A maker of window profiles stores bars up to 6.5 m long in steel cassettes, in racks on both sides of one wide aisle. Forklifts now fetch them, which is slow and damages the bars. The maker needs an automatic stacker crane that takes any cassette from either side, carries it along the aisle and puts it back, with nobody aboard.

Each cassette is 6,500 mm long and 720 mm wide. It stands on two lengthwise runners 70 mm high, with its floor on top of them. A 40 mm bar joins the runners at each end, at half their height. The cassettes lie crosswise to the aisle, and the ends of facing ones stand 7,440 mm apart. Racks and roof can carry no load from the crane; the concrete floor takes anchors.

The hall is dry, dusty and fenced, at 5 to 40 °C, and works two shifts. Wear parts must be replaceable on site. A loaded platform that runs away downward must stop by itself. Safety follows EN 528.

| Target | Value |
|---|---|
| Load, with cassette | 1,500 kg |
| Lowest and highest level served | 900 and 4,800 mm |
| Length of rack served | at least 25 m |
| Floor length for the track | at most 36 m |
| Height of the crane | at most 7,200 mm |
| Mass, with track | at most 8,000 kg |
| Travel speed | at least 50 m/min |
| Lift and transfer speed | at least 20 m/min each |
| Supply | 400 V three-phase, 63 A |
| Power of travel, lift and transfer drives | 22.4 kW in all |
| Price, installed | at most €190,000 |
| Volume | 12 a year |

# The design

## A cassette balanced on the deck's end

The worst load comes during a transfer. The cassette's 14.7 kN then balances on the last pads, 3,465 mm from the deck's middle. The hoist chains run 2,260 mm from the middle, and I estimate the platform at 1,270 kg. The near chain carries 6.2 + 14.7 × (3,465 + 2,260) / 4,520 = 24.9 kN, and the far one still 2.3 kN. With the load centred, each carries 13.6 kN.

## Layout

| Choice | Taken | Loses, and why |
|---|---|---|
| Stand | portal of two masts on two floor rails | one central mast: the end load bends it sideways with 14.7 × 3.465 = 51 kN m |
| Transfer | cassette slides, pulled by a hooked shuttle | telescopic fork: at full reach it carries 14.7 × 6.97 = 102 kN m |
| Deck surface | 24 plastic pads | rollers: more bearings and assembly, against the price aim |
| Hoist | one motor and a cross shaft | a motor at each mast: a second gearbox, brake and inverter, and levelling left to software |

The portal needs nothing from the roof. The front wheels stand 315 mm ahead of the load's middle, so it cannot tip the crane forward. Claws under the rail heads guard against the rest.

## Masts that hold an overhung deck

The deck hangs in front of the masts on three arms. Its load lies 759 mm ahead of the chains. Rollers 1,010 mm apart in height turn that into 14.7 × 759 / 1,010 = 11 kN on the guide bars.

Each mast is two 160 × 160 × 8 tubes, 460 mm apart, tied by four battens. Tied rigidly, they are about 15 times as stiff along the aisle as two loose tubes. Welded tubes make poor roller tracks, so each front tube carries a 60 × 30 bar of tempered steel, screwed and dowelled on.

## Keeping 7 m of deck level

Two 19-tooth sprockets on the cross shaft drive a 20B duplex chain at each mast. The shaft's middle is a 101.6 × 8 tube between gear couplings. With a centred load it twists by 1.31 kN m × 3.6 m / GJ = 0.011 rad, so the far chain lags about 1 mm. A solid 70 mm shaft would twist more than twice as far.

During a transfer the near chain puts 24.9 kN on each of the two bearings in its head sprocket. They are 6310, with a static rating of 38 kN; 6210 bearings, at about 23 kN, would fall short. The same pull puts 2.4 kN m / 35 mm = 69 kN on a key flank, in the sprockets and in the couplings that pass the torque to the far mast. Their hubs are long enough for 110 mm keys: 69 kN / (90 × 4.5 mm) = 170 MPa. Keys of 70 mm would bear about 305 MPa, and C45 yields at about 300.

The brake holds 250 × 36 = 9.0 kN m against 27.2 kN × 0.096 m = 2.6 kN m. A governor at each mast trips at 0.6 m/s and sets two wedge gears, joined by a tube so that both grip; a single governor would miss a fall at the other mast. A chain lost during a transfer could leave 24.9 kN on one gear, too much for a 20 kN one, so each is rated for 30 kN, a fifth above that estimated load.

## Pulling a cassette in two bites

The shuttle works 3,270 mm to each side and has a fork 470 mm from its middle at each end. The outer fork rises round the bar and draws the cassette half in. The forks drop, the shuttle steps back, and the other fork takes the same bar and centres it. An idle fork therefore never stands up in the opposite rack.

The pads' ramps fall 5 mm in 40 to lead the runners in. With the cassette balanced on the last pair, each pad carries 7.4 kN on 30 × 40 mm under a centred cassette, or 6.1 MPa.

## Two rails that are never quite parallel

Side rollers steer on the left rail only, with 1 mm of play each. The flat wheels are 80 mm wide on 45 mm heads, so a gauge error of 3 mm either way cannot jam the crane; beyond about 4 mm the claws could touch. The rear wheels drive. Upright motors at the front wheels would stand where the deck arms come down.

## What each axis needs and gets

| Axis | Needs | Drive gives | Load path |
|---|---|---|---|
| Travel | 6.2 t × 0.5 m/s² = 3.1 kN | 2 × 2.2 kW, 19:1: 4.2 kN at 1.0 m/s | grip of the rear wheels |
| Lift | 27.2 kN | 15 kW, 36:1: 35 kN at 0.41 m/s | chains of 170 kN against 24.9 |
| Transfer | 14.7 × 0.44 (assumed starting friction) = 6.5 kN | 3 kW, 26:1: 7.1 kN at 0.40 m/s | chains of 60 kN against 5.4 at a start |
| Forks | 1.7 N m for their weight | 11 N m | 2:1 gear pair |

## Twelve a year: no tooling

| Pieces | Material | Process | What it asks of the shape |
|---|---|---|---|
| Portal, carriages, platform, deck | S355 | sawn tube and laser-cut plate, welded | room for fillets, vents in closed tubes, fits cut after welding |
| Wheels, axles, forks, guide bars | 42CrMo4 | turned, milled or sawn | plain round and flat stock |
| Hoist sprockets, hoist and transfer shafts, wheel bearing housings | C45 | turned; teeth milled and hardened | bearing seats and spigots that one chucking reaches |
| Pads; strips; sliders | PA6; HDPE; acetal | milled or sawn | screwed on, to be replaced |
| Guards, hoods, chain trough | DC01 | laser-cut and bent | open profiles |

Hollow sections keep the mass down. Motors, bearings, chains, rollers, safety gear and electrics are bought.

## Power to a moving deck

An enclosed conductor rail feeds the crane. A hanging energy chain feeds the platform, and an eight-pole conductor bar feeds the shuttle. Two lasers measure travel and skew; a third measures lift.

## Building and service

Level the track, set the carriages on it, then shim, bolt and dowel the lower frame between them. Raise the masts, fit the hoist, and lower the platform in. The top frame closes the portal; then the chains are threaded and the cabinets wired.

Flank rollers come out inward with their holders. Slots give each deflector of the transfer chains 48 mm of travel to take up slack.

## Check against the brief

| Target | Verdict |
|---|---|
| 1,500 kg | head bearings and hoist keys hold during a transfer, with 24.9 kN against 38 and 170 MPa against about 300; the fork shaft must be stiffened; frames, deck, rollers and wheels still to be worked out, then tested, see the weak spots |
| Levels 900 and 4,800 mm | met: about 830 to 5,250 between the limit sensors |
| 25 m of rack | met: 28.6 m, the last 1.7 m at each end slowly |
| Track 36 m | met: 32.3 m over the stops |
| Height 7,200 mm | met: 6,387 mm |
| Mass 8,000 kg | estimated at 7,000 kg; to be weighed |
| Travel 50 m/min | met by the gearing: 60 |
| Lift and transfer 20 m/min | met by the gearing: 24 each, for transfer only if a test bears out the assumed friction |
| 22.4 kW, 400 V, 63 A | met: 15 + 4.4 + 3 kW; rated currents with the controls 29 + 9.4 + 6.4 + 6.3 = 51 A |
| Runaway stop, EN 528 | missed: a fall at either mast sets both 30 kN gears, but the guide bars, their dowels and the brackets must still be worked out for a gear's peak grip, which its maker has to give; then to be tested. The rest of EN 528 isn't shown, and needs a check clause by clause |
| Wear parts replaced on site | met for pads, strips and shoes, which are screwed on; to be tested for the wheels, which leave downward with the crane jacked up |
| €190,000 | not costed, which needs suppliers' prices; pads, one hoist motor and untooled weldments serve it |
| Two shifts, dust, 5 to 40 °C | not shown: lives of chains, bearings and pads to be worked out from the transfers a day, which the buyer has to give; so is the cabinets' heat with dusty filters |

Weak spots:

- **Fork shaft.** At 7.1 kN, acting 77 mm above the shaft, its 390 mm overhang bends by ML²/2EI = 5 mm, and by 7.5 mm at the 10.7 kN of a start. A raised fork has only 10 mm under the cassette's floor. A start leaves at most 2.5 mm of that for all other errors, and puts about 310 MPa on the shaft: it must be thicker, or borne nearer the forks, before release.
- **Sway across the aisle.** At the top level the same pull moves the portal by up to 22 mm, taking four columns as cantilevers. The top frame reduces this; the sway must be worked out for the whole frame, against the gap of about 100 mm to the racked cassettes.
- **Deck end.** Its sag under a balanced cassette, with the chains' stretch, must be worked out first, then measured against the 5 mm ramps. If it is more, the noses must be deeper or the ramps longer and deeper.
- **Braking.** The rear wheels carry little of the load. I estimate a slide of 0.9 m on clean rail and 1.3 m on greasy rail, against 1.7 m of warning. Stops from forward travel with the load raised, which take weight off these wheels, must confirm it.

The model that follows has guide bars and brackets that aren't yet sized for the gears' peak grip. They catch the platform, so it isn't released for building until they are, and until the fork shaft is stiffened.

design.py (build123d, millimetres) builds the pieces and their assembly, and ends with product, the parts list, where each made piece names the folder of its shop programs. Part 1 of 6:

FILE: design.py
"""Twin-mast stacker crane for 6.5 m cassettes. It travels along y, lifts along z and draws cassettes along x."""

import math
from collections import namedtuple

from build123d import *


X, Y, Z = Vector(1, 0, 0), Vector(0, 1, 0), Vector(0, 0, 1)
SIDES = (-1, 1)
CUT = Mode.SUBTRACT
Hollow = namedtuple("Hollow", "wide high wall")  # EN 10219 section, outer corner radius 2 x wall
Chain = namedtuple("Chain", "pitch roller pin plate inside tooth rows width teeth tip")  # inside: between the inner plates; a tooth is narrower, so that the chain floats on it
Gearmotor = namedtuple("Gearmotor", "bore sleeve wide half front motor_d motor_length")
FlangeUnit = namedtuple("FlangeUnit", "bore square bolts bolt_d foot high")
Buffer = namedtuple("Buffer", "d long stud stud_long")
CLEAR = {4: 4.5, 5: 5.5, 6: 6.6, 8: 9, 10: 11, 12: 13.5, 16: 17.5, 20: 22}  # ISO 273 clearance holes
KEY = {40: (12, 8, 5), 70: (20, 12, 7.5)}  # DIN 6885 by shaft: width, height, depth in the shaft
TIGHT = 0.02  # off the size of a hole that grips a pin
EDGE_BREAK = 0.3  # x 45 degrees, on cut edges that lie open to the hand; it isn't drawn
VENT = 8  # lets the air out of a closed tube while it is welded


def square(half):
    return [(a * half, b * half) for a in SIDES for b in SIDES]


def row(count, pitch):
    return [(k - (count - 1) / 2) * pitch for k in range(count)]


def ring(count, diameter, start=0):
    turns = [math.radians(start + 360 * k / count) for k in range(count)]
    return [(diameter / 2 * math.cos(a), diameter / 2 * math.sin(a)) for a in turns]


def pitch_radius(chain):
    return chain.pitch / 2 / math.sin(math.pi / chain.teeth)


# ---- Track
RAIL_X = 2500
TRACK, TRACK_Y = 31500, 9450  # the aisle's length and its middle
RAIL_LENGTH, RAIL_LENGTHS = 10580, 3  # welded end to end on site, from stop to stop
RAIL_HIGH, RAIL_HEAD, RAIL_WEB, RAIL_FOOT = 55, 45, 24, 9  # DIN 536 A45
SOLE_T, SOLE_PITCH, CLIP_X, CLIP_T, ANCHOR_X = 20, 525, 85, 10, 128
SOLE_YS = row(TRACK // SOLE_PITCH, SOLE_PITCH)
RAIL_TOP = SOLE_T + RAIL_HIGH
TRACK_BUFFER, LIFT_BUFFER, BUFFER_NUT = Buffer(125, 190, 12, 35), Buffer(80, 80, 12, 35), (24, 18)  # the nut is welded into a tube
STOP_POST, STOP_HIGH, STOP_BUFFER_Z = Hollow(120, 120, 8), 220, 170
STOP_Y = (RAIL_LENGTHS * RAIL_LENGTH + STOP_POST.high) / 2
REFLECTOR_HOLES = [(-25, 200), (25, 200)]  # x, z
BUSBAR_X, BUSBAR_Z, BUSBAR_WIDE, BUSBAR_HIGH = -2960, 156, 54, 88
BUSBAR_SLOT, BUSBAR_FLOOR, FEED_BOX, COPPER, POLES = 14, 32, 140, (1.5, 14), [(s, 14 * e) for s in SIDES for e in SIDES]
STAND_YS, STAND_T = row(TRACK // 900, 900), 5
STAND_FOLD = [(-100, STAND_T / 2), (-STAND_T / 2, STAND_T / 2), (-STAND_T / 2, 200)]
HANGER_LONG, HANGER_T, HANGER_PLAY, HANGER_BOSS, FIXED_POINT_LONG = 30, 3, 0.5, 12, 20  # the rail slides in its hangers, and is fixed at the middle one
VANE_T, VANE_U, VANE_TOP, VANE_LEAD, VANE_LONG = 3, 150, 70, 1700, 1850  # a vane meets its sensor 1.7 m before the buffers, and holds it until they are squeezed flat
VANE_FOLD, VANE_HOLES = [(-18, VANE_TOP - VANE_T / 2), (24, VANE_TOP - VANE_T / 2), (24, VANE_T / 2), (80, VANE_T / 2)], [(58, y) for y in row(4, 580)]

# ---- End carriages
CARRIAGE, CARRIAGE_LENGTH, CARRIAGE_Y = Hollow(180, 180, 8), 1840, 220
WHEEL_D, WHEEL_WIDE, WHEEL_HUB, WHEEL_BORE, WHEELBASE = 250, 80, 100, 70, 2200
WHEEL_SEAT, BEARING_SEAT, HEAD_SEAT = 70.08, 60.01, 109.98  # shrink fit, 60 k5 and 110 M7
AXLE_Z = RAIL_TOP + WHEEL_D / 2
AXLE_YS = [CARRIAGE_Y + e * WHEELBASE / 2 for e in SIDES]
CARRIAGE_HALF, CARRIAGE_TOP = CARRIAGE.wide / 2, AXLE_Z + CARRIAGE.high / 2
BULKHEAD_T, CHEEK_T, CHEEK_HALF, CHEEK_END, CHEEK_NOSE = 15, 20, 100, 220, 45  # cheek sizes from the axle
CHEEK_DOGS, AXLE_SLOT = [(-120, -60), (150, -60)], 64  # holes for the boring fixture; the way out for a wheel on its axle
END_T, CLAW_T, CLAW_PLAY, CLAW_HOLES = 15, 25, 5, [(55, -80), (55, 20)]  # the play takes up the error of the gauge
CARRIAGE_END = WHEELBASE / 2 + CHEEK_END + END_T + CLAW_T
WHEEL_BEARING, BEARING_U = (60, 110, 28), 66  # 62212-2RS and its distance from the rail
HOUSING_SPIGOT, HOUSING_FLANGE, HOUSING_FLANGE_T, HOUSING_LONG, HOUSING_BOLTS = 130, 180, 13, 46, ring(4, 156, 45)
HOUSING_SHIM_T, END_FLOAT = 1, 0.4  # shims of 0 to 2 mm are picked to leave the axle this float in the welded fork
SEAL, SEAL_U, SEAL_GRIP = (50, 72, 10), 101, 0.2  # DIN 3760
ROLLER_D, ROLLER_WIDE, ROLLER_COLLAR = 52, 24, 24  # NUKRE 52 track roller; its eccentric stud sets it by 1 mm each way
ROLLER_PLAY = 1  # of each side roller with its eccentric at mid-throw, for the errors in the rolled rail head's width and line
ROLLER_PLATE_T, SIDE_ROLLER_V = 20, 178
SIDE_ROLLER_U = (RAIL_HEAD + ROLLER_D) / 2 + ROLLER_PLAY
SMALL_DRIVE, TRAVEL_DRIVE_U = Gearmotor(40, 60, 150, 100, 130, 195, 500), 209  # 2.2 and 3 kW, IEC 100
SLEEVE_PROUD, SET_COLLAR, DRIVE_BOLTS = 4, 20, square(45)
TORQUE_ARM, TORQUE_ARM_T, BUSH, BUSH_SEAT, BOSS_LONG = 250, 10, (16, 40, 24), 39.94, 27
LASER_V, LASER_HOLES, SWITCH_V, SWITCH_HOLES = 780, (-70, 70), 600, (-40, 40)
COLLECTOR_ARM, COLLECTOR_ARM_LENGTH, COLLECTOR_Y, COLLECTOR_Z = Hollow(60, 40, 4), 410, -600, 252
COLLECTOR_BOLTS, JUNCTION_X, JUNCTION_HOLES = (-18, 18), -2755, (-70, 70)
TOW_X, TOW_Z, TONGUE = BUSBAR_X + 70, 80, (30, 10)  # the towing arm hangs beside the conductor rail and reaches under it
PANEL_Y, PANEL_SHELF_Z, PANEL_SHELF_T, PANEL_POST, PANEL_POST_HIGH, PANEL_TILT = -1210, 590, 8, Hollow(60, 60, 4), 320, 30
PANEL_PLATE_T, PANEL_BOLTS = 6, square(62)
PANEL_DOGS = [(0, -180), (0, 70)]  # holes in the shelf for the milling fixture

# ---- Masts and top frame
COLUMN, COLUMN_YS = Hollow(160, 160, 8), (80, 540)
MAST_Y, MAST_IN = sum(COLUMN_YS) / 2, RAIL_X - COLUMN.wide / 2
PAD_T, FOOT_T, FOOT_LENGTH = 25, 30, 820
FOOT_BOLTS, FOOT_DOWELS = [(s * 50, y) for s in SIDES for y in (-365, -80, 80, 365)], [(0, -365), (0, 365)]  # the dowels' holes are reamed through foot and pad at the trial erection
FOOT_Z = CARRIAGE_TOP + PAD_T
COLUMN_Z, COLUMN_TOP, HEAD_T = FOOT_Z + FOOT_T, 6190, 20
COLUMN_MID = (COLUMN_Z + COLUMN_TOP) / 2
BATTEN, BATTEN_ZS = Hollow(100, 250, 6), [3330 + z for z in row(4, 1740)]
GUIDE_WIDE, GUIDE_HIGH, GUIDE_LENGTH, GUIDE_ROW = 60, 30, 5800, -10  # one bar a mast; the welded columns are straightened to 1 mm for it
GUIDE_HOLES, GUIDE_DOWELS = row(32, 180), row(16, 360)  # the dowels take the rollers' side force; their holes are reamed through bar and column
GUIDE_FACE, GUIDE_SINK = MAST_IN - GUIDE_HIGH, 23
HEAD_DOWELS = [(0, -110), (0, 50)]  # reamed through seat and head once the masts are plumb
HEAD_BOLTS = [(s * 45, y) for s in SIDES for _, y in HEAD_DOWELS]
TOP, TOP_LENGTH, TOP_YS, TOP_Z = Hollow(80, 120, 5), 4960, (40, 460), COLUMN_TOP + 2 * HEAD_T
TOP_MID, TOP_GAP = TOP_Z + TOP.high / 2, TOP_YS[1] - TOP_YS[0] - TOP.wide
RUNG, RUNG_XS, CAP_T = Hollow(60, 100, 4), (-1000, 1000), 6
HEAD_CHEEK_T, HEAD_GAP, HEAD_BEARING, HEAD_HUB, LIFT_LASER_YZ = 15, 110, (50, 110, 27), 80, (130, 6265)  # 6310-2RS
HOOD_T, HOOD_WIDE, HOOD_HOLES = 2, 150, (-50, 50)
HOOD_FOLD = [(15, 1), (75, 1), (180, 36), (400, 36), (430, 1), (490, 1)]

# ---- Lower frame and hoist
LOW_BEAM, LOW_YS, LOW_Z = Hollow(120, 120, 8), (80, 520), 190
LOW_Y, LOW_TOP = sum(LOW_YS) / 2, LOW_Z + LOW_BEAM.high / 2
JOINT_T, JOINT_LONG, JOINT_YS, JOINT_ZS = 20, 720, (-320, -80, 80, 320), (-40, 40)
JOINT_BOLTS = [(y, z) for y in JOINT_YS for z in JOINT_ZS]
JOINT_SHIM_T, JOINT_DOWELS = 2, [(JOINT_YS[0], 0), (JOINT_YS[-1], 0)]  # shims set the gauge and plumb the masts; the dowels' holes are reamed then
JOINT_X = RAIL_X - CARRIAGE_HALF - JOINT_T - JOINT_SHIM_T  # where the lower frame bears on the carriage
LOW_TIE, LOW_TIE_XS, LOW_TIE_Z = Hollow(50, 50, 6), row(4, 1300), 170
SPUR, SPUR_LENGTH = Hollow(180, 100, 6), 280
TRAY_T, TRAY_LENGTH, TRAY_HOLES = 2, 2050, (-375, 925)
TRAY_FOLD = [(-130, 45), (-130, 1), (130, 1), (130, 45)]
LIFT_CHAIN = Chain(31.75, 19.05, 10.19, 26.4, 19.56, 18.2, (-18.2, 18.2), 74, 19, 209)  # ISO 606 20B-2
LIFT_R, CHAIN_X, HOIST_Y, HOIST_Z = pitch_radius(LIFT_CHAIN), 2260, 290, 480
HEAD_Z, CHAIN_Y = HOIST_Z + 182 * LIFT_CHAIN.pitch, HOIST_Y - LIFT_R
HOIST_D, HOIST_UNIT, HOIST_CHEEK_X = 70, FlangeUnit(70, 193, 152, 16, 22, 75.4), 2160  # UCF 214
HOIST_DRIVE, HOIST_DRIVE_X, HOIST_LUG = Gearmotor(70, 95, 290, 160, 300, 310, 760), 1920, (230, -190)  # 15 kW, IEC 160
HOIST_END, HUB_XS, HUB_GAP, HUB_LONG, HUB_D = 2470, (-1950, 1625), 4, 120, 100  # shaft ends and coupling faces; a hub's ends from its face
COUPLING_D, COUPLING_T, COUPLING_BOLTS, TORQUE_TUBE = 180, 20, ring(6, 150, 30), (101.6, 8)
COUPLING_PILOT, TUBE_SPIGOT = (120, 3), 15  # they centre the flange in the coupling and in the tube
CROSS_SHAFT = HUB_XS[1] - HUB_XS[0]
SPROCKET_HUB, SPROCKET_SET_Z = (110, 85), 52  # diameter and reach of the hub; place of its set screw
GUARD_T, GUARD_WIDE, GUARD_HOLES = 2, 140, (-45, 45)
GUARD_FOLD = [(560, 1), (470, 1), (470, 300), (410, 370)]

# ---- Main cabinet and energy chain
POST, POST_X, POST_Y, POST_TOP = Hollow(80, 80, 8), 400, 535, 1880
CABINET, CABINET_Z, CABINET_Y = (800, 500, 1500), 1200, POST_Y + POST.high / 2
CABINET_BOLTS, SKIN, PLATE_STANDOFF, PLATE_T = [(s * 380, z) for s in SIDES for z in (-620, 0, 620)], 2, 20, 5
PLATE_BOLTS, PLATE_HOLE = [(s * 320, e * 670) for s in SIDES for e in SIDES], 10  # ISO 273 coarse, for the error of the enclosure's studs
GLANDS = [(x, y) for y in (150, 210, 270) for x in row(8, 40)]
EARTH_XY, LOCK_WASHER_T, LUG_EYE_T = (60, 35), 0.7, 1.5  # the earth stud on the rear beam
RESISTOR_XZ, RESISTOR_HOLES = [(-160, 400), (130, 400)], (-230, 230)
RESISTOR_GAP, SHIELD, SHIELD_T = 20, (580, 520), 2  # air on both sides of a heat shield
HOIST_INVERTER, TRAVEL_INVERTER = (200, 260, 440), (95, 215, 340)
HOIST_INVERTER_XZ, TRAVEL_INVERTER_XZ = (-190, 380), [(90, 380), (210, 380)]
DIN_LENGTH, DIN_ZS, DIN_HOLES = 600, (-80, -380), (-285, 285)  # EN 60715 top-hat rail 35 x 7.5
OUTRIGGER_XS, OUTRIGGER_LENGTH, SHELF_XY, SHELF_T, TRANSFORMER_BOLTS = (-1160, -540), 420, (-850, 750), 8, [(s * 190, e * 90 + 50) for s in SIDES for e in SIDES]
ECHAIN_X, ECHAIN_WIDE, ECHAIN_HIGH, ECHAIN_R, ECHAIN_Y = -1960, 170, 50, 150, 515
ECHAIN_TOP, ECHAIN_BEND_Z, ECHAIN_END_Z, ECHAIN_BOLTS, ECHAIN_LANES = 3620, 1050, 1290, (-50, 50), row(4, 34)
TROUGH_T, TROUGH_Y, TROUGH_ZS, STAY_ZS, STAY_LENGTH = 3, 550, (900, 3640), (1150, 3480), 550
TROUGH_FOLD = [(-92, -62), (-92, -1.5), (92, -1.5), (92, -62)]
LANDING_T = 5
LANDING_FOLD = [(-30, 1445), (187.5, 1445), (187.5, 1240)]

# ---- Lift platform, at its height as it stands
GIRDER_Y, GIRDER_FRONT, GIRDER_BACK, GIRDER_FOOT = -80, -130, -30, 530
TOP_CHORD, TOP_CHORD_Z, TOP_CHORD_END = Hollow(100, 150, 6), 1475, 2450
LOW_CHORD, LOW_CHORD_Z = Hollow(100, 200, 6), 920
END_POST, CENTRE_POST, CENTRE_POST_TOP = Hollow(180, 100, 8), Hollow(150, 100, 8), 1580
CHORD_TOP, CHORD_UNDER, WINDOW_SILL = TOP_CHORD_Z + TOP_CHORD.high / 2, TOP_CHORD_Z - TOP_CHORD.high / 2, LOW_CHORD_Z + LOW_CHORD.high / 2
BRACKET_OUT, BRACKET_T, BRACKET_BACK = GUIDE_FACE - 8, 20, 188
BRACKET_IN, END_POST_X = BRACKET_OUT - BRACKET_T, BRACKET_OUT - END_POST.wide / 2
SHOE_IN, SHOE_T, SHOE_TOP, SHOE_BACK, COVER_T = 2165, 15, 1690, 245, 10
FLANK_PLAY, FACE_PLAY = 0.4, 1.5  # of the flank rollers that the overhung deck doesn't load; of each face roller, for the error of the masts' spacing
FLANKS = [(z, e, e == loaded) for z, loaded in ((610, -1), (1620, 1)) for e in SIDES]
FLANK_YZ = [(COLUMN_YS[0] + e * ((GUIDE_WIDE + ROLLER_D) / 2 + (0 if loaded else FLANK_PLAY)), z) for z, e, loaded in FLANKS]
HOLDER_HOLE, HOLDER_FLANGE, HOLDER_FLANGE_T, HOLDER_PROUD, HOLDER_BOLTS = 55, 80, 10, 4, ring(4, 68, 45)  # a flank roller comes out inward with its holder
FACE_ROLLER_ZS, FACE_ROLLER_X, FACE_LUG_Y = (730, 1500), GUIDE_FACE - ROLLER_D / 2 - FACE_PLAY, 72
SHELF_Z, ANCHOR_Z, RETURN_Z, ANCHOR_RODS = 1420, HOIST_Z + 34.5 * LIFT_CHAIN.pitch, HOIST_Z + 22.5 * LIFT_CHAIN.pitch, (-58, 58)
ANCHOR, ANCHOR_FRONT, LOAD_CELL, ANCHOR_SPRING = (152, 41, 80), 16, (21, 40, 20), (3, 30)  # the cell's bore, outside and height; the spring's wire and outside
GEAR_Z, GEAR_BOLTS, LINK_YZ, LINK_TUBE = 990, [(y, z) for y in (20, 140) for z in (-20, 70)], (0, 920), (26.9, 2.6)
LINK_PIN_U, TRIP_LEVER, TRIP_ANGLE = 50, (60, 16), 20  # the cross pin from the bracket's face; the lever's reach and width, and its swing
GOVERNOR_YZ, GOVERNOR_BOLT_ZS, GOVERNOR_WHEEL, TYRE_SQUEEZE = (0, 1200), (-65, 65), 76, 0.3
GOVERNOR_BOLTS, LEAD_HOLES = [(GOVERNOR_YZ[0], GOVERNOR_YZ[1] + z) for z in GOVERNOR_BOLT_ZS], [(140, 1015), GOVERNOR_YZ]
DUCT, DUCT_XS, DUCT_Z, DUCT_WALL = (40, 100), (-880, 2185), 1012, 1.5  # it lies behind the lower chord and stands above it
DUCT_RIM, DUCT_HOLES, DUCT_ROW_Z = (4, 0.5), (-900, 400, 900), 1000  # screws in each chord, from its middle
DUCT_SLOT = 12  # slots in the duct's back take up the error between the two welded chords
ARM, ARM_XS, ARM_TOP, ARM_TIP, GUSSET_T = Hollow(80, 120, 6), (-END_POST_X, 0, END_POST_X), 750, -1035, 8
BACK_PLATE_XS, BACK_PLATE_WIDE, BACK_PLATE_T = (-1538, -1102), 432, 6
BOX, BOX_X, BOX_Z, BOX_BOLTS = (800, 210, 360), sum(BACK_PLATE_XS) / 2, (WINDOW_SILL + CHORD_UNDER) / 2, (370, 140)
BOX_Y = GIRDER_BACK - 15
BOX_GLANDS, BOX_PLATE_BOLTS, DECK_INVERTER_X = row(15, 45), [(s * 320, e * 130) for s in SIDES for e in SIDES], -190
BOX_DIN_X, BOX_DIN_LENGTH, BOX_DIN_HOLES = 130, 340, (-155, 155)
DECK_EARTH_XZ = (BOX_X + BOX_GLANDS[0], 900)
SIGN_X, SIGN_HOLES = -200, (-70, 70)

# ---- Deck
DECK_Y, DECK_HALF, DECK_TOP, DECK_END = -565, 355, 910, 3610
DECK_BEAM, DECK_BEAM_END, NOSE, STEP_T = Hollow(80, 140, 5), 2550, Hollow(80, 100, 5), 10
DECK_IN, DECK_UNDER, NOSE_START = DECK_HALF - DECK_BEAM.wide / 2, DECK_TOP - DECK_BEAM.high, DECK_BEAM_END + STEP_T
NOSE_X, NOSE_Z = (NOSE_START + DECK_END) / 2, DECK_TOP - NOSE.high / 2
PAD_XS, PAD_SIZE, PAD_LIP, PAD_SEAT, PAD_HOLES, PAD_ROW = row(12, 630), (110, 65, 45), 20, 25, (-30, 30), -12
PAD_RAMP, PAD_FLARE = (40, 5), 10  # each end of the seat falls 5 in 40, and the lip opens beside it
TIE, TIE_XS, NOSE_TIE_X = Hollow(60, 40, 4), (-1150, 400, 1420), 3130
SENSOR_RAIL, SENSOR_RAIL_XS, SENSOR_RAIL_Z, SENSOR_RAIL_BOLTS = Hollow(30, 30, 4), (2150, 3610), 873, (2200, 2780, 3360)
PHOTOCELL_XS, PHOTOCELL_HOLES, HUB_BOX_X, HUB_BOX_HOLES = (3570, 3450, 3250, 2950), (-14, 14), 2330, (-77, 77)
RACK_CELL_YZ = (-280, 870)  # on each deck end

# ---- Extractor: a shuttle between two chains, with a hook at each end that swings up round the cassette's end bar
DRAW_CHAIN = Chain(25.4, 15.88, 8.28, 21, 17.02, 16.2, (0,), 32, 17, 149)  # ISO 606 16B-1
DRAW_R, DRAW_HALF, IDLER_X, IDLER_Z = pitch_radius(DRAW_CHAIN), DECK_IN - 25, 3520, 835
DRAW_X, DRAW_Z, DRAW_D, DRAW_UNIT, DRAW_CHEEK_T = 1150, 590, 40, FlangeUnit(40, 130, 102, 12, 15, 51.2), 12  # UCF 208
DEFLECTORS = [(DRAW_X + e * 2 * DRAW_R, IDLER_Z - 2 * DRAW_R) for e in SIDES]
NOSE_SLEEVE = (20.5, 32)  # bore and seat; welded in, it bears the full preload of the idler's bolt
DRAW_LENGTH, IDLER_WIDE = 760, 24
TAKE_UP, TENSION_LUG_X = (112, 160), 190  # from the drive shaft; both deflectors together take up 99 mm of chain, so that a pair of links can come out
RETURN_SHOE, RETURN_SHOE_Y, RETURN_SHOE_HOLES, RETURN_SHOE_SINK = (60, 100, 5), 265, (-38, -12), 9.6
CHANNEL, CHANNEL_END, CHANNEL_STOP_T = Hollow(50, 100, 6), 3430, 10  # cold-formed; its corners of R9 at most are drawn sharp
SHUTTLE_BUFFER, SHUTTLE_BUFFER_Y = Buffer(40, 40, 8, 10), 3  # off the middle of its stop, away from the web
STRIP, STRIP_XS, STRIP_HOLES, STRIP_SINK = (1712, 40, 8), row(4, CHANNEL_END / 2), row(3, 780), 12
SHUTTLE_HALF, SHUTTLE_CROSS_T, SHUTTLE_SIDE, SHUTTLE_SIDE_T, SHUTTLE_ZS = 80, 15, 262, 12, (800, 925)
STROKE = CHANNEL_END - SHUTTLE_BUFFER.long - SHUTTLE_HALF  # to each side of the middle, up to the buffers
PICK, LIMIT_X, LIMIT_Y, LIMIT_HOLES = STROKE - 40, 3375, -252, (-26, 26)  # where it stands at a rack; the limit sensors answer 10 mm further on
LIMIT_LUG, LIMIT_LUG_TOP = (260, 30, 8), 742
SLIDER_BOLTS, SLIDER_PLAY, LUG_BOLTS, LUG_Z = (-40, 40), 1.5, (-22, 22), 910  # the play suits rolled channels in a welded deck
HOOK_Z, HOOK_X, HOOK_SHAFT_D, HOOK_LONG, HOOK_THICK, HOOK_REACH, HOOK_GAP = 888, 470, 30, 90, 46, 107, 50
HOOK_BUSH, HOOK_PLAY, MODULE, GEAR_TEETH, PINION_TEETH, BACKLASH = (36, 44, 4), 0.08, 2, 36, 18, 0.2
GEAR_CENTRES = MODULE * (GEAR_TEETH + PINION_TEETH) / 2
COLLAR_X, COLLAR_D, COLLAR_LONG, GEAR_FACE, PIN_D = SHUTTLE_HALF - SHUTTLE_CROSS_T - HOOK_BUSH[2] - 0.5, 46, 18, 16, 8
HOOK_MOTOR_BOLTS, HOOK_MOTOR_PILOT, HOOK_MOTOR_SHAFT = ring(4, 40, 45), 28, 12
FEED_BAR_Y, SHOE_BOLTS, HOME_Y = 150, (-15, 15), -170
CRADLE_T, CRADLE_HALF = 6, SMALL_DRIVE.wide / 2 + (TORQUE_ARM_T + BUSH[2]) / 2 + BOSS_LONG
CRADLE_XS, CRADLE_Z = (TIE_XS[1] - 35 - DRAW_X, TIE_XS[2] + 35 - DRAW_X), -117  # from the drive shaft
CRADLE_DOGS = [(sum(CRADLE_XS) / 2 + x, 0) for x in row(2, 700)]  # holes in the floor for the milling fixture

LIFT_RANGE = [LOW_TOP + LIFT_BUFFER.long - (GIRDER_FOOT - BRACKET_T), TOP_Z - LIFT_BUFFER.long - (SHOE_TOP + SHOE_T)]
TRAVEL_RANGE = [TRACK_Y + e * (STOP_Y - STOP_POST.high / 2 - TRACK_BUFFER.long - CARRIAGE_END) - CARRIAGE_Y for e in SIDES]


# ---- Features that many pieces share

def at(x=0, y=0, z=0, up=Z, side=None):
    """A place whose own z points along up and whose own x along side."""
    return Location(Plane((x, y, z), x_dir=side or (Y if abs(up.X) > 0.5 else X), z_dir=up))


def block(xs, ys, zs, mode=Mode.ADD):
    with Locations(tuple(sum(span) / 2 for span in (xs, ys, zs))):
        Box(*(abs(b - a) for a, b in (xs, ys, zs)), mode=mode)


def rods(d, starts, way, length, mode=Mode.ADD):
    with Locations(*[at(*start, way) for start in starts]):
        Cylinder(d / 2, length, align=(Align.CENTER, Align.CENTER, Align.MIN), mode=mode)


def drill(d, starts, way, depth):
    rods(d, starts, way, depth, CUT)


def screw_ways(d, starts, way, depth):
    """Through a tube: the head passes the first wall and bears on the second."""
    drill(CLEAR[d], starts, way, depth)
    drill(1.5 * d + 2, starts, way, depth / 2)


def holes(d, centres):
    with Locations(*centres):
        Circle(d / 2, mode=CUT)


def window(us, vs):
    with Locations((sum(us) / 2, sum(vs) / 2)):
        Rectangle(us[1] - us[0], vs[1] - vs[0], mode=CUT)


def hollow(section, along):
    """A hollow section about an axis; high is upright on a lying tube and along y on a standing one."""
    plane = {"x": Plane.YZ, "y": Plane.XZ, "z": Plane.XY}[along]
    with BuildSketch(plane) as sketch:
        RectangleRounded(section.wide, section.high, 2 * section.wall)
        RectangleRounded(section.wide - 2 * section.wall, section.high - 2 * section.wall, section.wall, mode=CUT)
    return sketch.sketch


def round_tube(d, wall):
    with BuildSketch() as sketch:
        Circle(d / 2)
        Circle(d / 2 - wall, mode=CUT)
    return sketch.sketch


def outline(points, plane=Plane.XY):
    with BuildSketch(plane) as sketch:
        Polygon(*points, align=None)
    return sketch.sketch


def half_section(profile):
    """Points (radius, z) as the face that is revolved about z."""
    return outline(profile, Plane.XZ)


def bend_radius(t):
    return t if t < 3 else 1.5 * t


def folded(middle, t, plane):
    """The section of a sheet of thickness t that is bent along this middle line."""
    points = [Vector(*p) for p in middle]
    ways = [(b - a).normalized() for a, b in zip(points, points[1:])]
    normals = [Z.cross(way) for way in ways]
    mitres = [normals[0], *((a + b) / (1 + a.dot(b)) for a, b in zip(normals, normals[1:])), normals[-1]]
    edges = {s: [p + m * (s * t / 2) for p, m in zip(points, mitres)] for s in SIDES}
    with BuildSketch(plane) as sketch:
        Polygon(*[(p.X, p.Y) for p in edges[-1] + edges[1][::-1]], align=None)
        for k in range(1, len(points) - 1):
            for s in SIDES:
                inside = ways[k - 1].cross(ways[k]).Z * s > 0
                fillet(sketch.vertices().sort_by_distance(edges[s][k])[0], bend_radius(t) + (0 if inside else t))
    return sketch.sketch


def tooth_gap(chain):
    """One gap of a sprocket, on +x: the flank's outer end, the seat's end, the seat's bottom, and the same mirrored."""
    r, seat = pitch_radius(chain), chain.roller * 0.51
    end = Vector(r - seat * math.cos(math.radians(60)), seat * math.sin(math.radians(60)))
    out = end + Vector(math.cos(math.radians(30)), math.sin(math.radians(30))) * (1.6 * (chain.tip / 2 - end.X))
    return [(out.X, out.Y), (end.X, end.Y), (r - seat, 0), (end.X, -end.Y), (out.X, -out.Y)], seat


def toothed_rim(chain):
    """A sprocket's outline, with a tooth on +x."""
    points, _ = tooth_gap(chain)
    with BuildSketch(mode=Mode.PRIVATE) as gap:
        with BuildLine():
            ThreePointArc(*points[1:4])
            Polyline(points[3], points[4], points[0], points[1])
        make_face()
    with BuildSketch() as rim:
        Circle(chain.tip / 2)
        with PolarLocations(0, chain.teeth, 180 / chain.teeth):
            add(gap.sketch, mode=CUT)
    return rim.sketch


def involute_rim(teeth):
    """A spur gear's outline, 20 degrees, with a tooth on +x."""
    r = MODULE * teeth / 2
    base, root, tip = r * math.cos(math.radians(20)), r - 1.25 * MODULE, r + MODULE
    involute = lambda radius: math.tan(a := math.acos(min(base / radius, 1))) - a
    half = lambda radius: (math.pi * MODULE - BACKLASH) / 4 / r + involute(r) - involute(radius)
    point = lambda radius, angle: (radius * math.cos(angle), radius * math.sin(angle))
    radii, step = [base + (tip - base) * (k / 5) ** 2 for k in range(6)], 2 * math.pi / teeth
    with BuildSketch() as rim:
        with BuildLine():
            for a in (k * step for k in range(teeth)):
                for s in SIDES:
                    Line(point(root, a + s * half(base)), point(base, a + s * half(base)))
                    Spline(*[point(radius, a + s * half(radius)) for radius in radii])
                ThreePointArc(point(tip, a - half(tip)), point(tip, a), point(tip, a + half(tip)))
                ThreePointArc(point(root, a + half(base)), point(root, a + step / 2), point(root, a + step - half(base)))
        make_face()
    return rim.sketch


def keyway_outline(bore, z):
    """DIN 6885, looking along +x."""
    wide, high, deep = KEY[bore]
    reach = bore / 2 - deep + high + 0.4
    with BuildSketch(Plane((reach / 2, 0, z))) as keyway:
        RectangleRounded(reach, wide, 0.5)
    return keyway.sketch


def hub_keyway(bore, zs):
    extrude(keyway_outline(bore, zs[0]), zs[1] - zs[0], Z, mode=CUT)


def key_seat(shaft, z, length):
    """The outline of a key's pocket, on its floor; the key looks along +x."""
    wide, _, deep = KEY[shaft]
    with BuildSketch(Plane((shaft / 2 - deep, 0, z), x_dir=Z, z_dir=X)) as seat:
        SlotOverall(length, wide)
    return seat.sketch


def bar_profile(d, z0, z1, edge=1):
    return [(0, z0), (d / 2 - edge, z0), (d / 2, z0 + edge), (d / 2, z1 - edge), (d / 2 - edge, z1), (0, z1)]


def sleeve_profile(bore, d, z0, z1, edge=0.5):
    a, b = bore / 2, d / 2
    return [(a, z0 + edge), (a + edge, z0), (b - edge, z0), (b, z0 + edge), (b, z1 - edge), (b - edge, z1), (a + edge, z1), (a, z1 - edge)]


# ---- Made pieces: track

def make_sole_plate():
    with BuildPart() as plate:
        with BuildSketch():
            RectangleRounded(300, 100, 8)
            holes(16, [(s * CLIP_X, 0) for s in SIDES])
            holes(18, [(s * ANCHOR_X, 0) for s in SIDES])  # for M16 floor anchors
        extrude(amount=SOLE_T)
    return plate.part


def make_stop_base():
    with BuildPart() as plate:
        with BuildSketch():
            with Locations((0, 75)):
                RectangleRounded(280, 300, 15)
            holes(22, [(s * 105, y) for s in SIDES for y in (-35, 185)])
        extrude(amount=SOLE_T)
    return plate.part


def make_stop_post():
    with BuildPart() as post:
        extrude(hollow(STOP_POST, "z"), STOP_HIGH, Z)
        drill(BUFFER_NUT[0], [(0, -STOP_POST.high / 2, STOP_BUFFER_Z - SOLE_T)], Y, STOP_POST.wall)
        drill(6, [(x, STOP_POST.high / 2, z - SOLE_T) for x, z in REFLECTOR_HOLES], -Y, STOP_POST.wall)
    return post.part


def make_buffer_nut():
    d, long = BUFFER_NUT
    with BuildPart() as nut:
        revolve(half_section(bar_profile(d - 0.1, -long, 0)), Axis.Z)
        drill(12, [(0, 0, 0)], -Z, long)
    return nut.part


def make_busbar_stand():
    with BuildPart() as stand:
        extrude(folded(STAND_FOLD, STAND_T, Plane.XZ), 25, both=True)
        drill(CLEAR[8], [(0, 0, BUSBAR_Z)], -X, STAND_T)
        drill(CLEAR[10], [(-65, 0, 0)], Z, STAND_T)
    return stand.part


def make_limit_vane():
    with BuildPart() as vane:
        extrude(folded(VANE_FOLD, VANE_T, Plane.XZ), VANE_LONG / 2, both=True)
        drill(CLEAR[8], [(x, y, 0) for x, y in VANE_HOLES], Z, VANE_T)
    return vane.part


# ---- Made pieces: end carriages

def make_carriage_tube():
    with BuildPart() as tube:
        extrude(hollow(CARRIAGE, "y"), CARRIAGE_LENGTH / 2, both=True)
        drill(6, [(0, e * LASER_V + v, CARRIAGE.high / 2) for e in SIDES for v in LASER_HOLES], -Z, CARRIAGE.wall)
        drill(6, [(-CARRIAGE_HALF, e * SWITCH_V + v, 0) for e in SIDES for v in SWITCH_HOLES], X, CARRIAGE.wall)
        drill(VENT, [(0, 0, -CARRIAGE.high / 2)], Z, CARRIAGE.wall)
    return tube.part


def make_bulkhead():
    with BuildPart() as plate:
        with BuildSketch(Plane.XZ):
            RectangleRounded(CARRIAGE.wide + 20, 2 * CHEEK_HALF + 16, 8)
        extrude(amount=BULKHEAD_T / 2, both=True)
    return plate.part


def make_wheel_cheek(slotted=True):
    """The seat is open below; the housing's flange bridges the slot."""
    root = (CARRIAGE_LENGTH - WHEELBASE) / 2 + BULKHEAD_T
    with BuildPart() as cheek:
        with BuildSketch(Plane.YZ):
            Polygon((root, -CHEEK_HALF), (CHEEK_END, -CHEEK_HALF), (CHEEK_END, CHEEK_NOSE), (140, CHEEK_NOSE), (85, CHEEK_HALF), (root, CHEEK_HALF), align=None)
            holes(HOUSING_SPIGOT, [(0, 0)])
            holes(12, HOUSING_BOLTS)
            holes(CLEAR[6], CHEEK_DOGS)
            if slotted:
                window((-AXLE_SLOT / 2, AXLE_SLOT / 2), (-CHEEK_HALF, 0))
        extrude(amount=CHEEK_T / 2, both=True)
    return cheek.part


def make_carriage_end():
    with BuildPart() as plate:
        with BuildSketch(Plane.XZ):
            with Locations((0, (CHEEK_NOSE - CHEEK_HALF) / 2)):
                RectangleRounded(CARRIAGE.wide + 30, CHEEK_HALF + CHEEK_NOSE, 6)
            holes(12, [(s * u, z) for s in SIDES for u, z in CLAW_HOLES])
        extrude(amount=END_T / 2, both=True)
    return plate.part


def make_rail_claw():
    """Half of a claw: it sweeps the rail and hooks under its head."""
    top, head, toe = RAIL_TOP - AXLE_Z, RAIL_HEAD / 2 + CLAW_PLAY, RAIL_WEB / 2 + CLAW_PLAY
    with BuildPart() as claw:
        with BuildSketch(Plane.XZ):
            Polygon((1, CHEEK_NOSE), (1, top + 4), (head, top + 4), (head, top - 23), (toe, top - 23), (toe, top - 35), (head, top - 39), (42, top - 40), (62, top - 18),
                    (115, top - 18), (125, top - 8), (125, CHEEK_NOSE - 10), (115, CHEEK_NOSE), align=None)
            holes(CLEAR[12], CLAW_HOLES)
        extrude(amount=CLAW_T / 2, both=True)
    return claw.part


def make_roller_plate():
    with BuildPart() as plate:
        with BuildSketch():
            RectangleRounded(CARRIAGE.wide + 30, 2 * (CHEEK_END - SIDE_ROLLER_V) - 4, 8)
            holes(ROLLER_COLLAR, [(s * SIDE_ROLLER_U, 0) for s in SIDES])
        extrude(amount=ROLLER_PLATE_T)
    return plate.part


def make_mast_pad():
    with BuildPart() as pad:
        with BuildSketch():
            RectangleRounded(COLUMN.wide - 10, FOOT_LENGTH, 10)
            holes(20, FOOT_BOLTS)
            holes(16 - TIGHT, FOOT_DOWELS)
        extrude(amount=PAD_T)
    return pad.part


def make_joint_pad():
    with BuildPart() as pad:
        with BuildSketch(Plane.YZ):
            RectangleRounded(JOINT_LONG, 132, 10)
            holes(16, JOINT_BOLTS)
            holes(16 - TIGHT, JOINT_DOWELS)
        extrude(amount=JOINT_T / 2, both=True)
    return pad.part


def make_joint_shim():
    with BuildPart() as shim:
        with BuildSketch(Plane.YZ):
            RectangleRounded(JOINT_LONG - 20, 50, 5)
            holes(CLEAR[16], [(y, 0) for y in JOINT_YS])
        extrude(amount=JOINT_SHIM_T / 2, both=True)
    return shim.part


def make_torque_boss():
    with BuildPart() as boss:
        revolve(half_section(bar_profile(45, 0, BOSS_LONG)), Axis.Z)
        drill(16, [(0, 0, 0)], Z, BOSS_LONG)
    return boss.part


def make_torque_arm():
    with BuildPart() as arm:
        with BuildSketch():
            RectangleRounded(130, 130, 20)
            Polygon((45, -60), (TORQUE_ARM, -30), (TORQUE_ARM, 30), (45, 60), align=None)
            with Locations((TORQUE_ARM, 0)):
                Circle(36)
            holes(SMALL_DRIVE.sleeve + 10, [(0, 0)])
            holes(CLEAR[10], DRIVE_BOLTS)
            holes(BUSH_SEAT, [(TORQUE_ARM, 0)])
        extrude(amount=TORQUE_ARM_T / 2, both=True)
    return arm.part


def make_wheel():
    """A flat tread, hardened; the side rollers steer."""
    r, rim, hub, bore = WHEEL_D / 2, WHEEL_WIDE / 2, WHEEL_HUB / 2, WHEEL_BORE / 2
    side = [(bore, hub - 1), (bore + 1, hub), (59, hub), (60, hub - 1), (60, rim + 3), (63, rim), (r - 3, rim), (r, rim - 3)]
    with BuildPart() as wheel:
        revolve(half_section([(a, -z) for a, z in side] + side[::-1]), Axis.Z)
    return wheel.part


def axle_profile(inner_end):
    """From the outer end: bearing seat, collar, wheel seat, bearing seat."""
    seat, wheel, end = BEARING_SEAT / 2, WHEEL_SEAT / 2, BEARING_U + WHEEL_BEARING[2]
    return [(0, -end), (seat - 1, -end), (seat, 1 - end), (seat, -BEARING_U), (37, -BEARING_U), (38, 1 - BEARING_U), (38, -WHEEL_HUB / 2), (wheel, -WHEEL_HUB / 2),
            (wheel, BEARING_U - 1), (wheel - 1, BEARING_U), (seat, BEARING_U), (seat, end - 1), (seat - 1, end), *inner_end]


def make_idle_axle():
    with BuildPart() as axle:
        revolve(half_section(axle_profile([(0, BEARING_U + WHEEL_BEARING[2])])), Axis.Z)
    return axle.part


SLEEVE_HALF = SMALL_DRIVE.wide / 2 + SLEEVE_PROUD
AXLE_END, AXLE_THREAD, LONG_KEY, SHORT_KEY = TRAVEL_DRIVE_U + SLEEVE_HALF - 2, 28, 110, 40


def make_drive_axle():
    shoulder, seal, r = TRAVEL_DRIVE_U - SLEEVE_HALF, SEAL[0] / 2, SMALL_DRIVE.bore / 2
    with BuildPart() as axle:
        revolve(half_section(axle_profile([(seal, BEARING_U + WHEEL_BEARING[2]), (seal, shoulder - 1), (seal - 1, shoulder), (r, shoulder), (r, AXLE_END - 1), (r - 1, AXLE_END), (0, AXLE_END)])), Axis.Z)
        drill(12, [(0, 0, AXLE_END)], -Z, AXLE_THREAD)
        extrude(key_seat(SMALL_DRIVE.bore, TRAVEL_DRIVE_U - 15, LONG_KEY), r, X, mode=CUT)
    return axle.part


HOUSING_NECK = CARRIAGE_HALF + HOUSING_SHIM_T - BEARING_U


def make_bearing_housing():
    seat, wide, spigot = WHEEL_BEARING[1] / 2, WHEEL_BEARING[2] + END_FLOAT / 2, HOUSING_SPIGOT / 2 - 0.08
    neck, r = HOUSING_NECK, HOUSING_FLANGE / 2
    face = neck + HOUSING_FLANGE_T
    with BuildPart() as housing:
        revolve(half_section([(seat, 1), (seat + 1, 0), (spigot - 1, 0), (spigot, 1), (spigot, neck), (r - 1, neck), (r, neck + 1), (r, face - 1), (r - 1, face), (62, face),
                              (62, HOUSING_LONG - 1), (61, HOUSING_LONG), (SEAL[1] / 2 + 1, HOUSING_LONG), (SEAL[1] / 2, HOUSING_LONG - 1), (SEAL[1] / 2, wide + 5),
                              (seat - 5, wide + 5), (seat - 5, wide), (seat, wide)]), Axis.Z)
        drill(CLEAR[12], [(x, y, neck) for x, y in HOUSING_BOLTS], Z, HOUSING_FLANGE_T)
    return housing.part


def make_housing_shim():
    with BuildPart() as shim:
        with BuildSketch():
            Circle(HOUSING_FLANGE / 2 - 1)
            holes(HOUSING_SPIGOT + 1, [(0, 0)])
            holes(CLEAR[12], HOUSING_BOLTS)
        extrude(amount=HOUSING_SHIM_T)
    return shim.part


END_DISC_T = 8


def make_end_disc():
    with BuildPart() as disc:
        with BuildSketch():
            Circle(31)
            holes(CLEAR[12], [(0, 0)])
        extrude(amount=END_DISC_T)
    return disc.part


COLLECTOR_ARM_X = -(RAIL_X + CARRIAGE_HALF + COLLECTOR_ARM_LENGTH / 2)


def make_collector_arm():
    with BuildPart() as arm:
        extrude(hollow(COLLECTOR_ARM, "x"), COLLECTOR_ARM_LENGTH / 2, both=True)
        screw_ways(8, [(TOW_X - COLLECTOR_ARM_X + x, 0, COLLECTOR_ARM.high / 2) for x in COLLECTOR_BOLTS], -Z, COLLECTOR_ARM.high)
        screw_ways(6, [(JUNCTION_X - COLLECTOR_ARM_X + x, COLLECTOR_ARM.wide / 2, 0) for x in JUNCTION_HOLES], -Y, COLLECTOR_ARM.wide)
    return arm.part


PANEL_ROOT_Y, PANEL_ROOT_Z, PANEL_LEAD = AXLE_YS[0] - CHEEK_END, AXLE_Z + CHEEK_NOSE, (-20, 90)


def make_panel_gusset():
    high = PANEL_SHELF_Z - PANEL_ROOT_Z
    with BuildPart() as gusset:
        with BuildSketch(Plane.YZ):
            Polygon((70, 0), (70, 120), (10, high), (-340, high), (-340, high - 60), (-70, 15), (-10, 15), (0, 0), align=None)
            holes(36, [PANEL_LEAD])
        extrude(amount=GUSSET_T / 2, both=True)
    return gusset.part


def make_panel_shelf():
    with BuildPart() as shelf:
        with BuildSketch():
            with Locations((0, -55)):
                RectangleRounded(200, 360, 15)
            holes(30, [(0, 0)])
            holes(CLEAR[6], PANEL_DOGS)
        extrude(amount=PANEL_SHELF_T)
    return shelf.part


PANEL_UP = Vector(0, -math.sin(math.radians(PANEL_TILT)), math.cos(math.radians(PANEL_TILT)))


def make_panel_post():
    with BuildPart() as post:
        extrude(hollow(PANEL_POST, "z"), PANEL_POST_HIGH + PANEL_POST.high, Z)
        split(bisect_by=Plane((0, 0, PANEL_POST_HIGH), z_dir=PANEL_UP), keep=Keep.BOTTOM)
    return post.part


def make_panel_plate():
    with BuildPart() as plate:
        with BuildSketch():
            RectangleRounded(160, 160, 15)
            holes(CLEAR[6], PANEL_BOLTS)
            holes(30, [(0, 0)])
        extrude(amount=PANEL_PLATE_T)
    return plate.part


# ---- Made pieces: masts and top frame

def make_front_column():
    with BuildPart() as column:
        extrude(hollow(COLUMN, "z"), (COLUMN_TOP - COLUMN_Z) / 2, both=True)
        drill(10, [(-COLUMN.wide / 2, GUIDE_ROW, z) for z in GUIDE_HOLES], X, COLUMN.wall)
        drill(12, [(-COLUMN.wide / 2, GUIDE_ROW, z) for z in GUIDE_DOWELS], X, COLUMN.wall)
        drill(VENT, [(0, COLUMN.high / 2, 0)], -Y, COLUMN.wall)
    return column.part


def make_rear_column():
    with BuildPart() as column:
        extrude(hollow(COLUMN, "z"), (COLUMN_TOP - COLUMN_Z) / 2, both=True)
        drill(VENT, [(0, -COLUMN.high / 2, 0)], Y, COLUMN.wall)
    return column.part


LIFT_SWITCH_Y = -80


def make_batten():
    with BuildPart() as batten:
        extrude(hollow(BATTEN, "y"), (COLUMN_YS[1] - COLUMN_YS[0] - COLUMN.high) / 2, both=True)
        drill(6, [(-BATTEN.wide / 2, LIFT_SWITCH_Y, z) for z in SWITCH_HOLES], X, BATTEN.wall)
    return batten.part


def make_mast_foot():
    with BuildPart() as foot:
        with BuildSketch():
            RectangleRounded(CARRIAGE.wide, FOOT_LENGTH, 12)
            holes(CLEAR[20], FOOT_BOLTS)
            holes(16, FOOT_DOWELS)
        extrude(amount=FOOT_T)
    return foot.part


HEAD_LENGTH = COLUMN_YS[1] - COLUMN_YS[0] + COLUMN.high + 30


def make_mast_head():
    with BuildPart() as head:
        with BuildSketch():
            RectangleRounded(COLUMN.wide, HEAD_LENGTH, 10)
            holes(16, HEAD_BOLTS)
            holes(16 - TIGHT, HEAD_DOWELS)
        extrude(amount=HEAD_T)
    return head.part


def make_lifting_eye():
    with BuildPart() as eye:
        with BuildSketch(Plane.XZ):
            Polygon((0, -55), (70, -20), (70, 20), (0, 55), align=None)
            holes(28, [(38, 0)])
        extrude(amount=7.5, both=True)
    return eye.part


def make_guide_bar():
    """Bright flat bar, bought quenched and tempered; screws and dowels lie beside the track of the face roller."""
    with BuildPart() as bar:
        block((0, GUIDE_HIGH), (-GUIDE_WIDE / 2, GUIDE_WIDE / 2), (-GUIDE_LENGTH / 2, GUIDE_LENGTH / 2))
        with Locations(*[at(0, GUIDE_ROW, z, -X) for z in GUIDE_HOLES]):
            CounterSinkHole(CLEAR[10] / 2, GUIDE_SINK / 2, GUIDE_HIGH, 90)
        drill(12 - TIGHT, [(0, GUIDE_ROW, z) for z in GUIDE_DOWELS], X, GUIDE_HIGH)
    return bar.part


def make_top_seat():
    with BuildPart() as seat:
        with BuildSketch():
            RectangleRounded(COLUMN.wide, HEAD_LENGTH, 10)
            holes(CLEAR[16], HEAD_BOLTS)
            holes(16, HEAD_DOWELS)
        extrude(amount=HEAD_T)
    return seat.part


def make_top_beam():
    with BuildPart() as beam:
        extrude(hollow(TOP, "x"), TOP_LENGTH / 2, both=True)
        drill(BUFFER_NUT[0], [(s * CHAIN_X, 0, -TOP.high / 2) for s in SIDES], Z, TOP.wall)
        drill(5, [(s * CHAIN_X + x, 0, TOP.high / 2) for s in SIDES for x in HOOD_HOLES], -Z, TOP.wall)
    return beam.part


def make_top_cap():
    with BuildPart() as cap:
        with BuildSketch(Plane.YZ):
            RectangleRounded(TOP.wide - 4, TOP.high - 4, 8)
        extrude(amount=CAP_T / 2, both=True)
    return cap.part


def make_top_rung():
    with BuildPart() as rung:
        extrude(hollow(RUNG, "y"), TOP_GAP / 2, both=True)
        drill(VENT, [(0, 0, RUNG.high / 2)], -Z, RUNG.wall)
    return rung.part


def make_head_cheek():
    y0, y1 = TOP_YS[0] + TOP.wide / 2 - HOIST_Y, TOP_YS[1] - TOP.wide / 2 - HOIST_Y
    under, top = TOP_Z - HEAD_Z, TOP_Z + TOP.high - HEAD_Z - 4
    with BuildPart() as cheek:
        with BuildSketch(Plane.YZ):
            Polygon((y0, top), (y0, under - 60), (y1 - 60, under - 60), (y1, under), (y1, top), align=None)
            holes(HEAD_BEARING[0], [(0, 0)])
            holes(6, [(LIFT_LASER_YZ[0] - HOIST_Y, LIFT_LASER_YZ[1] - HEAD_Z + v) for v in LASER_HOLES])
        extrude(amount=HEAD_CHEEK_T / 2, both=True)
    return cheek.part


HEAD_OUT = HEAD_GAP / 2 + HEAD_CHEEK_T


def make_head_axle():
    r, end = HEAD_BEARING[0] / 2 - 0.01, HEAD_OUT
    with BuildPart() as axle:
        revolve(half_section([(0, -HEAD_OUT - 10), (30, -HEAD_OUT - 10), (31, -HEAD_OUT - 9), (31, -HEAD_OUT), (r, -HEAD_OUT), (r, end - 1), (r - 1, end), (0, end)]), Axis.Z)
        drill(12, [(0, 0, end)], -Z, AXLE_THREAD)
    return axle.part


def make_head_spacer():
    with BuildPart() as spacer:
        revolve(half_section(sleeve_profile(HEAD_BEARING[0] + 0.2, 64, 0, (HEAD_GAP - HEAD_HUB) / 2 - 0.1)), Axis.Z)
    return spacer.part


SHROUD_D, SHROUD_R, HUB_R, TEETH_HALF = 156, 2, 0.8, LIFT_CHAIN.rows[1] + LIFT_CHAIN.tooth / 2


def circles(d):
    return edges().filter_by(GeomType.CIRCLE).filter_by(lambda e: abs(2 * e.radius - d) < 0.01)


def lift_teeth():
    for middle in LIFT_CHAIN.rows:
        extrude(Pos(0, 0, middle - LIFT_CHAIN.tooth / 2) * toothed_rim(LIFT_CHAIN), LIFT_CHAIN.tooth, Z)
    rods(SHROUD_D, [(0, 0, -TEETH_HALF)], Z, 2 * TEETH_HALF)
    fillet(circles(SHROUD_D), SHROUD_R)


def make_head_sprocket():
    hub, seat, half = 140, HEAD_SEAT / 2, HEAD_HUB / 2
    side = [(0, half), (seat + 1, half), (seat, half - 1), (seat, half - HEAD_BEARING[2]), (seat - 6, half - HEAD_BEARING[2])]
    with BuildPart() as sprocket:
        lift_teeth()
        revolve(half_section(bar_profile(hub, -half, half)), Axis.Z)
        fillet(circles(hub).filter_by_position(Axis.Z, -TEETH_HALF - 1, TEETH_HALF + 1), HUB_R)
        revolve(half_section(side + [(r, -z) for r, z in side[::-1]]), Axis.Z, mode=CUT)
        fillet(circles(HEAD_SEAT).filter_by_position(Axis.Z, -TEETH_HALF, TEETH_HALF), 0.5)
    return sprocket.part

def make_head_hood():
    with BuildPart() as hood:
        extrude(folded(HOOD_FOLD, HOOD_T, Plane.YZ), HOOD_WIDE / 2, both=True)
        drill(CLEAR[5], [(x, y, 0) for x in HOOD_HOLES for y in TOP_YS], Z, HOOD_T)
    return hood.part


def make_trough_stay():
    with BuildPart() as stay:
        extrude(hollow(LOW_TIE, "x"), STAY_LENGTH, X)
        drill(6, [(MAST_IN + ECHAIN_X + x, -LOW_TIE.wide / 2, 0) for x in ECHAIN_BOLTS], Y, LOW_TIE.wall)
    return stay.part


ECHAIN_FIX_Z = ECHAIN_TOP - 40


def make_chain_trough():
    low, high = TROUGH_ZS
    with BuildPart() as trough:
        extrude(folded(TROUGH_FOLD, TROUGH_T, Plane.XY), high - low, Z)
        drill(CLEAR[6], [(x, 0, z - low) for x in ECHAIN_BOLTS for z in STAY_ZS], -Y, TROUGH_T)
        drill(CLEAR[8], [(x, 0, ECHAIN_FIX_Z - low) for x in ECHAIN_BOLTS], -Y, TROUGH_T)
    return trough.part


# ---- Made pieces: lower frame and hoist

def make_front_beam():
    with BuildPart() as beam:
        extrude(hollow(LOW_BEAM, "x"), JOINT_X - JOINT_T, both=True)
        drill(BUFFER_NUT[0], [(s * END_POST_X, 0, LOW_BEAM.high / 2) for s in SIDES], -Z, LOW_BEAM.wall)
        drill(VENT, [(0, 0, -LOW_BEAM.high / 2)], Z, LOW_BEAM.wall)
    return beam.part


def make_rear_beam():
    with BuildPart() as beam:
        extrude(hollow(LOW_BEAM, "x"), JOINT_X - JOINT_T, both=True)
        drill(6, [(s * CHAIN_X + x, 0, LOW_BEAM.high / 2) for s in SIDES for x in GUARD_HOLES], -Z, LOW_BEAM.wall)
        drill(6, [(*EARTH_XY, LOW_BEAM.high / 2)], -Z, LOW_BEAM.wall)
        drill(VENT, [(0, 0, -LOW_BEAM.high / 2)], Z, LOW_BEAM.wall)
    return beam.part


def hoist_seat():
    holes(HOIST_D + 20, [(0, 0)])
    holes(HOIST_UNIT.bolt_d, square(HOIST_UNIT.bolts / 2))


def make_frame_end():
    """Bolts the lower frame to a carriage, and carries the hoist shaft's outer bearing."""
    y, z, half = LOW_Y - HOIST_Y, AXLE_Z - HOIST_Z, JOINT_LONG / 2
    with BuildPart() as plate:
        with BuildSketch(Plane.YZ):
            Polygon((y - half, z - 85), (y + half, z - 85), (y + half, z + 75), (150, z + 75), (100, -100), (100, 100), (-100, 100), (-100, z + 75), (y - half, z + 75), align=None)
            hoist_seat()
            holes(CLEAR[16], [(y + a, z + b) for a, b in JOINT_BOLTS])
            holes(16, [(y + a, z + b) for a, b in JOINT_DOWELS])
        extrude(amount=JOINT_T / 2, both=True)
    return plate.part


def make_hoist_cheek():
    foot = LOW_TOP - HOIST_Z
    with BuildPart() as cheek:
        with BuildSketch(Plane.YZ):
            Polygon((LOW_YS[0] - 35 - HOIST_Y, foot), (LOW_YS[1] + 35 - HOIST_Y, foot), (LOW_YS[1] + 35 - HOIST_Y, foot + 30), (105, 100), (-105, 100), (LOW_YS[0] - 35 - HOIST_Y, foot + 30), align=None)
            hoist_seat()
        extrude(amount=JOINT_T / 2, both=True)
    return cheek.part


def make_low_tie():
    with BuildPart() as tie:
        extrude(hollow(LOW_TIE, "y"), (LOW_YS[1] - LOW_YS[0] - LOW_BEAM.wide) / 2, both=True)
        drill(6, [(0, 0, LOW_TIE.high / 2)], -Z, LOW_TIE.wall)
    return tie.part


def make_centre_spur():
    """The platform's centre post is propped on it for service."""
    with BuildPart() as spur:
        extrude(hollow(SPUR, "y"), SPUR_LENGTH / 2, both=True)
        drill(VENT, [(0, 0, -SPUR.high / 2)], Z, SPUR.wall)
    return spur.part


def make_spur_cap():
    with BuildPart() as cap:
        with BuildSketch(Plane.XZ):
            RectangleRounded(SPUR.wide + 20, SPUR.high + 40, 10)
        extrude(amount=COVER_T / 2, both=True)
    return cap.part


LUG_WIDE = 50


def make_torque_lug():
    foot = LOW_TOP - HOIST_Z - HOIST_LUG[1]
    with BuildPart() as lug:
        with BuildSketch(Plane.YZ):
            Polygon((-42, foot), (42, foot), (42, 10), (26, 26), (-26, 26), (-42, 10), align=None)
            holes(20, [(0, 0)])
        extrude(amount=JOINT_T / 2, both=True)
    return lug.part


def make_cabinet_post():
    with BuildPart() as post:
        extrude(hollow(POST, "z"), POST_TOP - LOW_TOP, Z)
        drill(8, [(x - POST_X, POST.high / 2, CABINET_Z + z - LOW_TOP) for x, z in CABINET_BOLTS if x > 0], -Y, POST.wall)
        drill(8, [(POST_X - x, POST.high / 2, CABINET_Z + z - LOW_TOP) for x, z in CABINET_BOLTS if x > 0], -Y, POST.wall)
    return post.part


def make_post_cap():
    with BuildPart() as cap:
        with BuildSketch():
            RectangleRounded(POST.wide - 4, POST.high - 4, 14)
        extrude(amount=CAP_T)
    return cap.part


def make_post_gusset():
    with BuildPart() as gusset:
        with BuildSketch(Plane.XZ):
            Polygon((15, 0), (190, 0), (190, 15), (15, 190), (0, 190), (0, 15), align=None)
        extrude(amount=GUSSET_T / 2, both=True)
    return gusset.part


def make_outrigger():
    with BuildPart() as tube:
        extrude(hollow(LOW_TIE, "y"), OUTRIGGER_LENGTH, Y)
    return tube.part


def make_transformer_shelf():
    with BuildPart() as shelf:
        with BuildSketch():
            RectangleRounded(740, 500, 20)
            holes(8, TRANSFORMER_BOLTS)
        extrude(amount=SHELF_T)
    return shelf.part


def make_cable_tray():
    with BuildPart() as tray:
        extrude(folded(TRAY_FOLD, TRAY_T, Plane.YZ), TRAY_LENGTH / 2, both=True)
        drill(CLEAR[6], [(x, 0, 0) for x in TRAY_HOLES], Z, TRAY_T)
    return tray.part


def make_sprocket_guard():
    with BuildPart() as guard:
        extrude(folded(GUARD_FOLD, GUARD_T, Plane.YZ), GUARD_WIDE / 2, both=True)
        drill(CLEAR[6], [(x, LOW_YS[1], 0) for x in GUARD_HOLES], Z, GUARD_T)
    return guard.part


HOIST_KEY, REDUCER_KEY = 110, 200
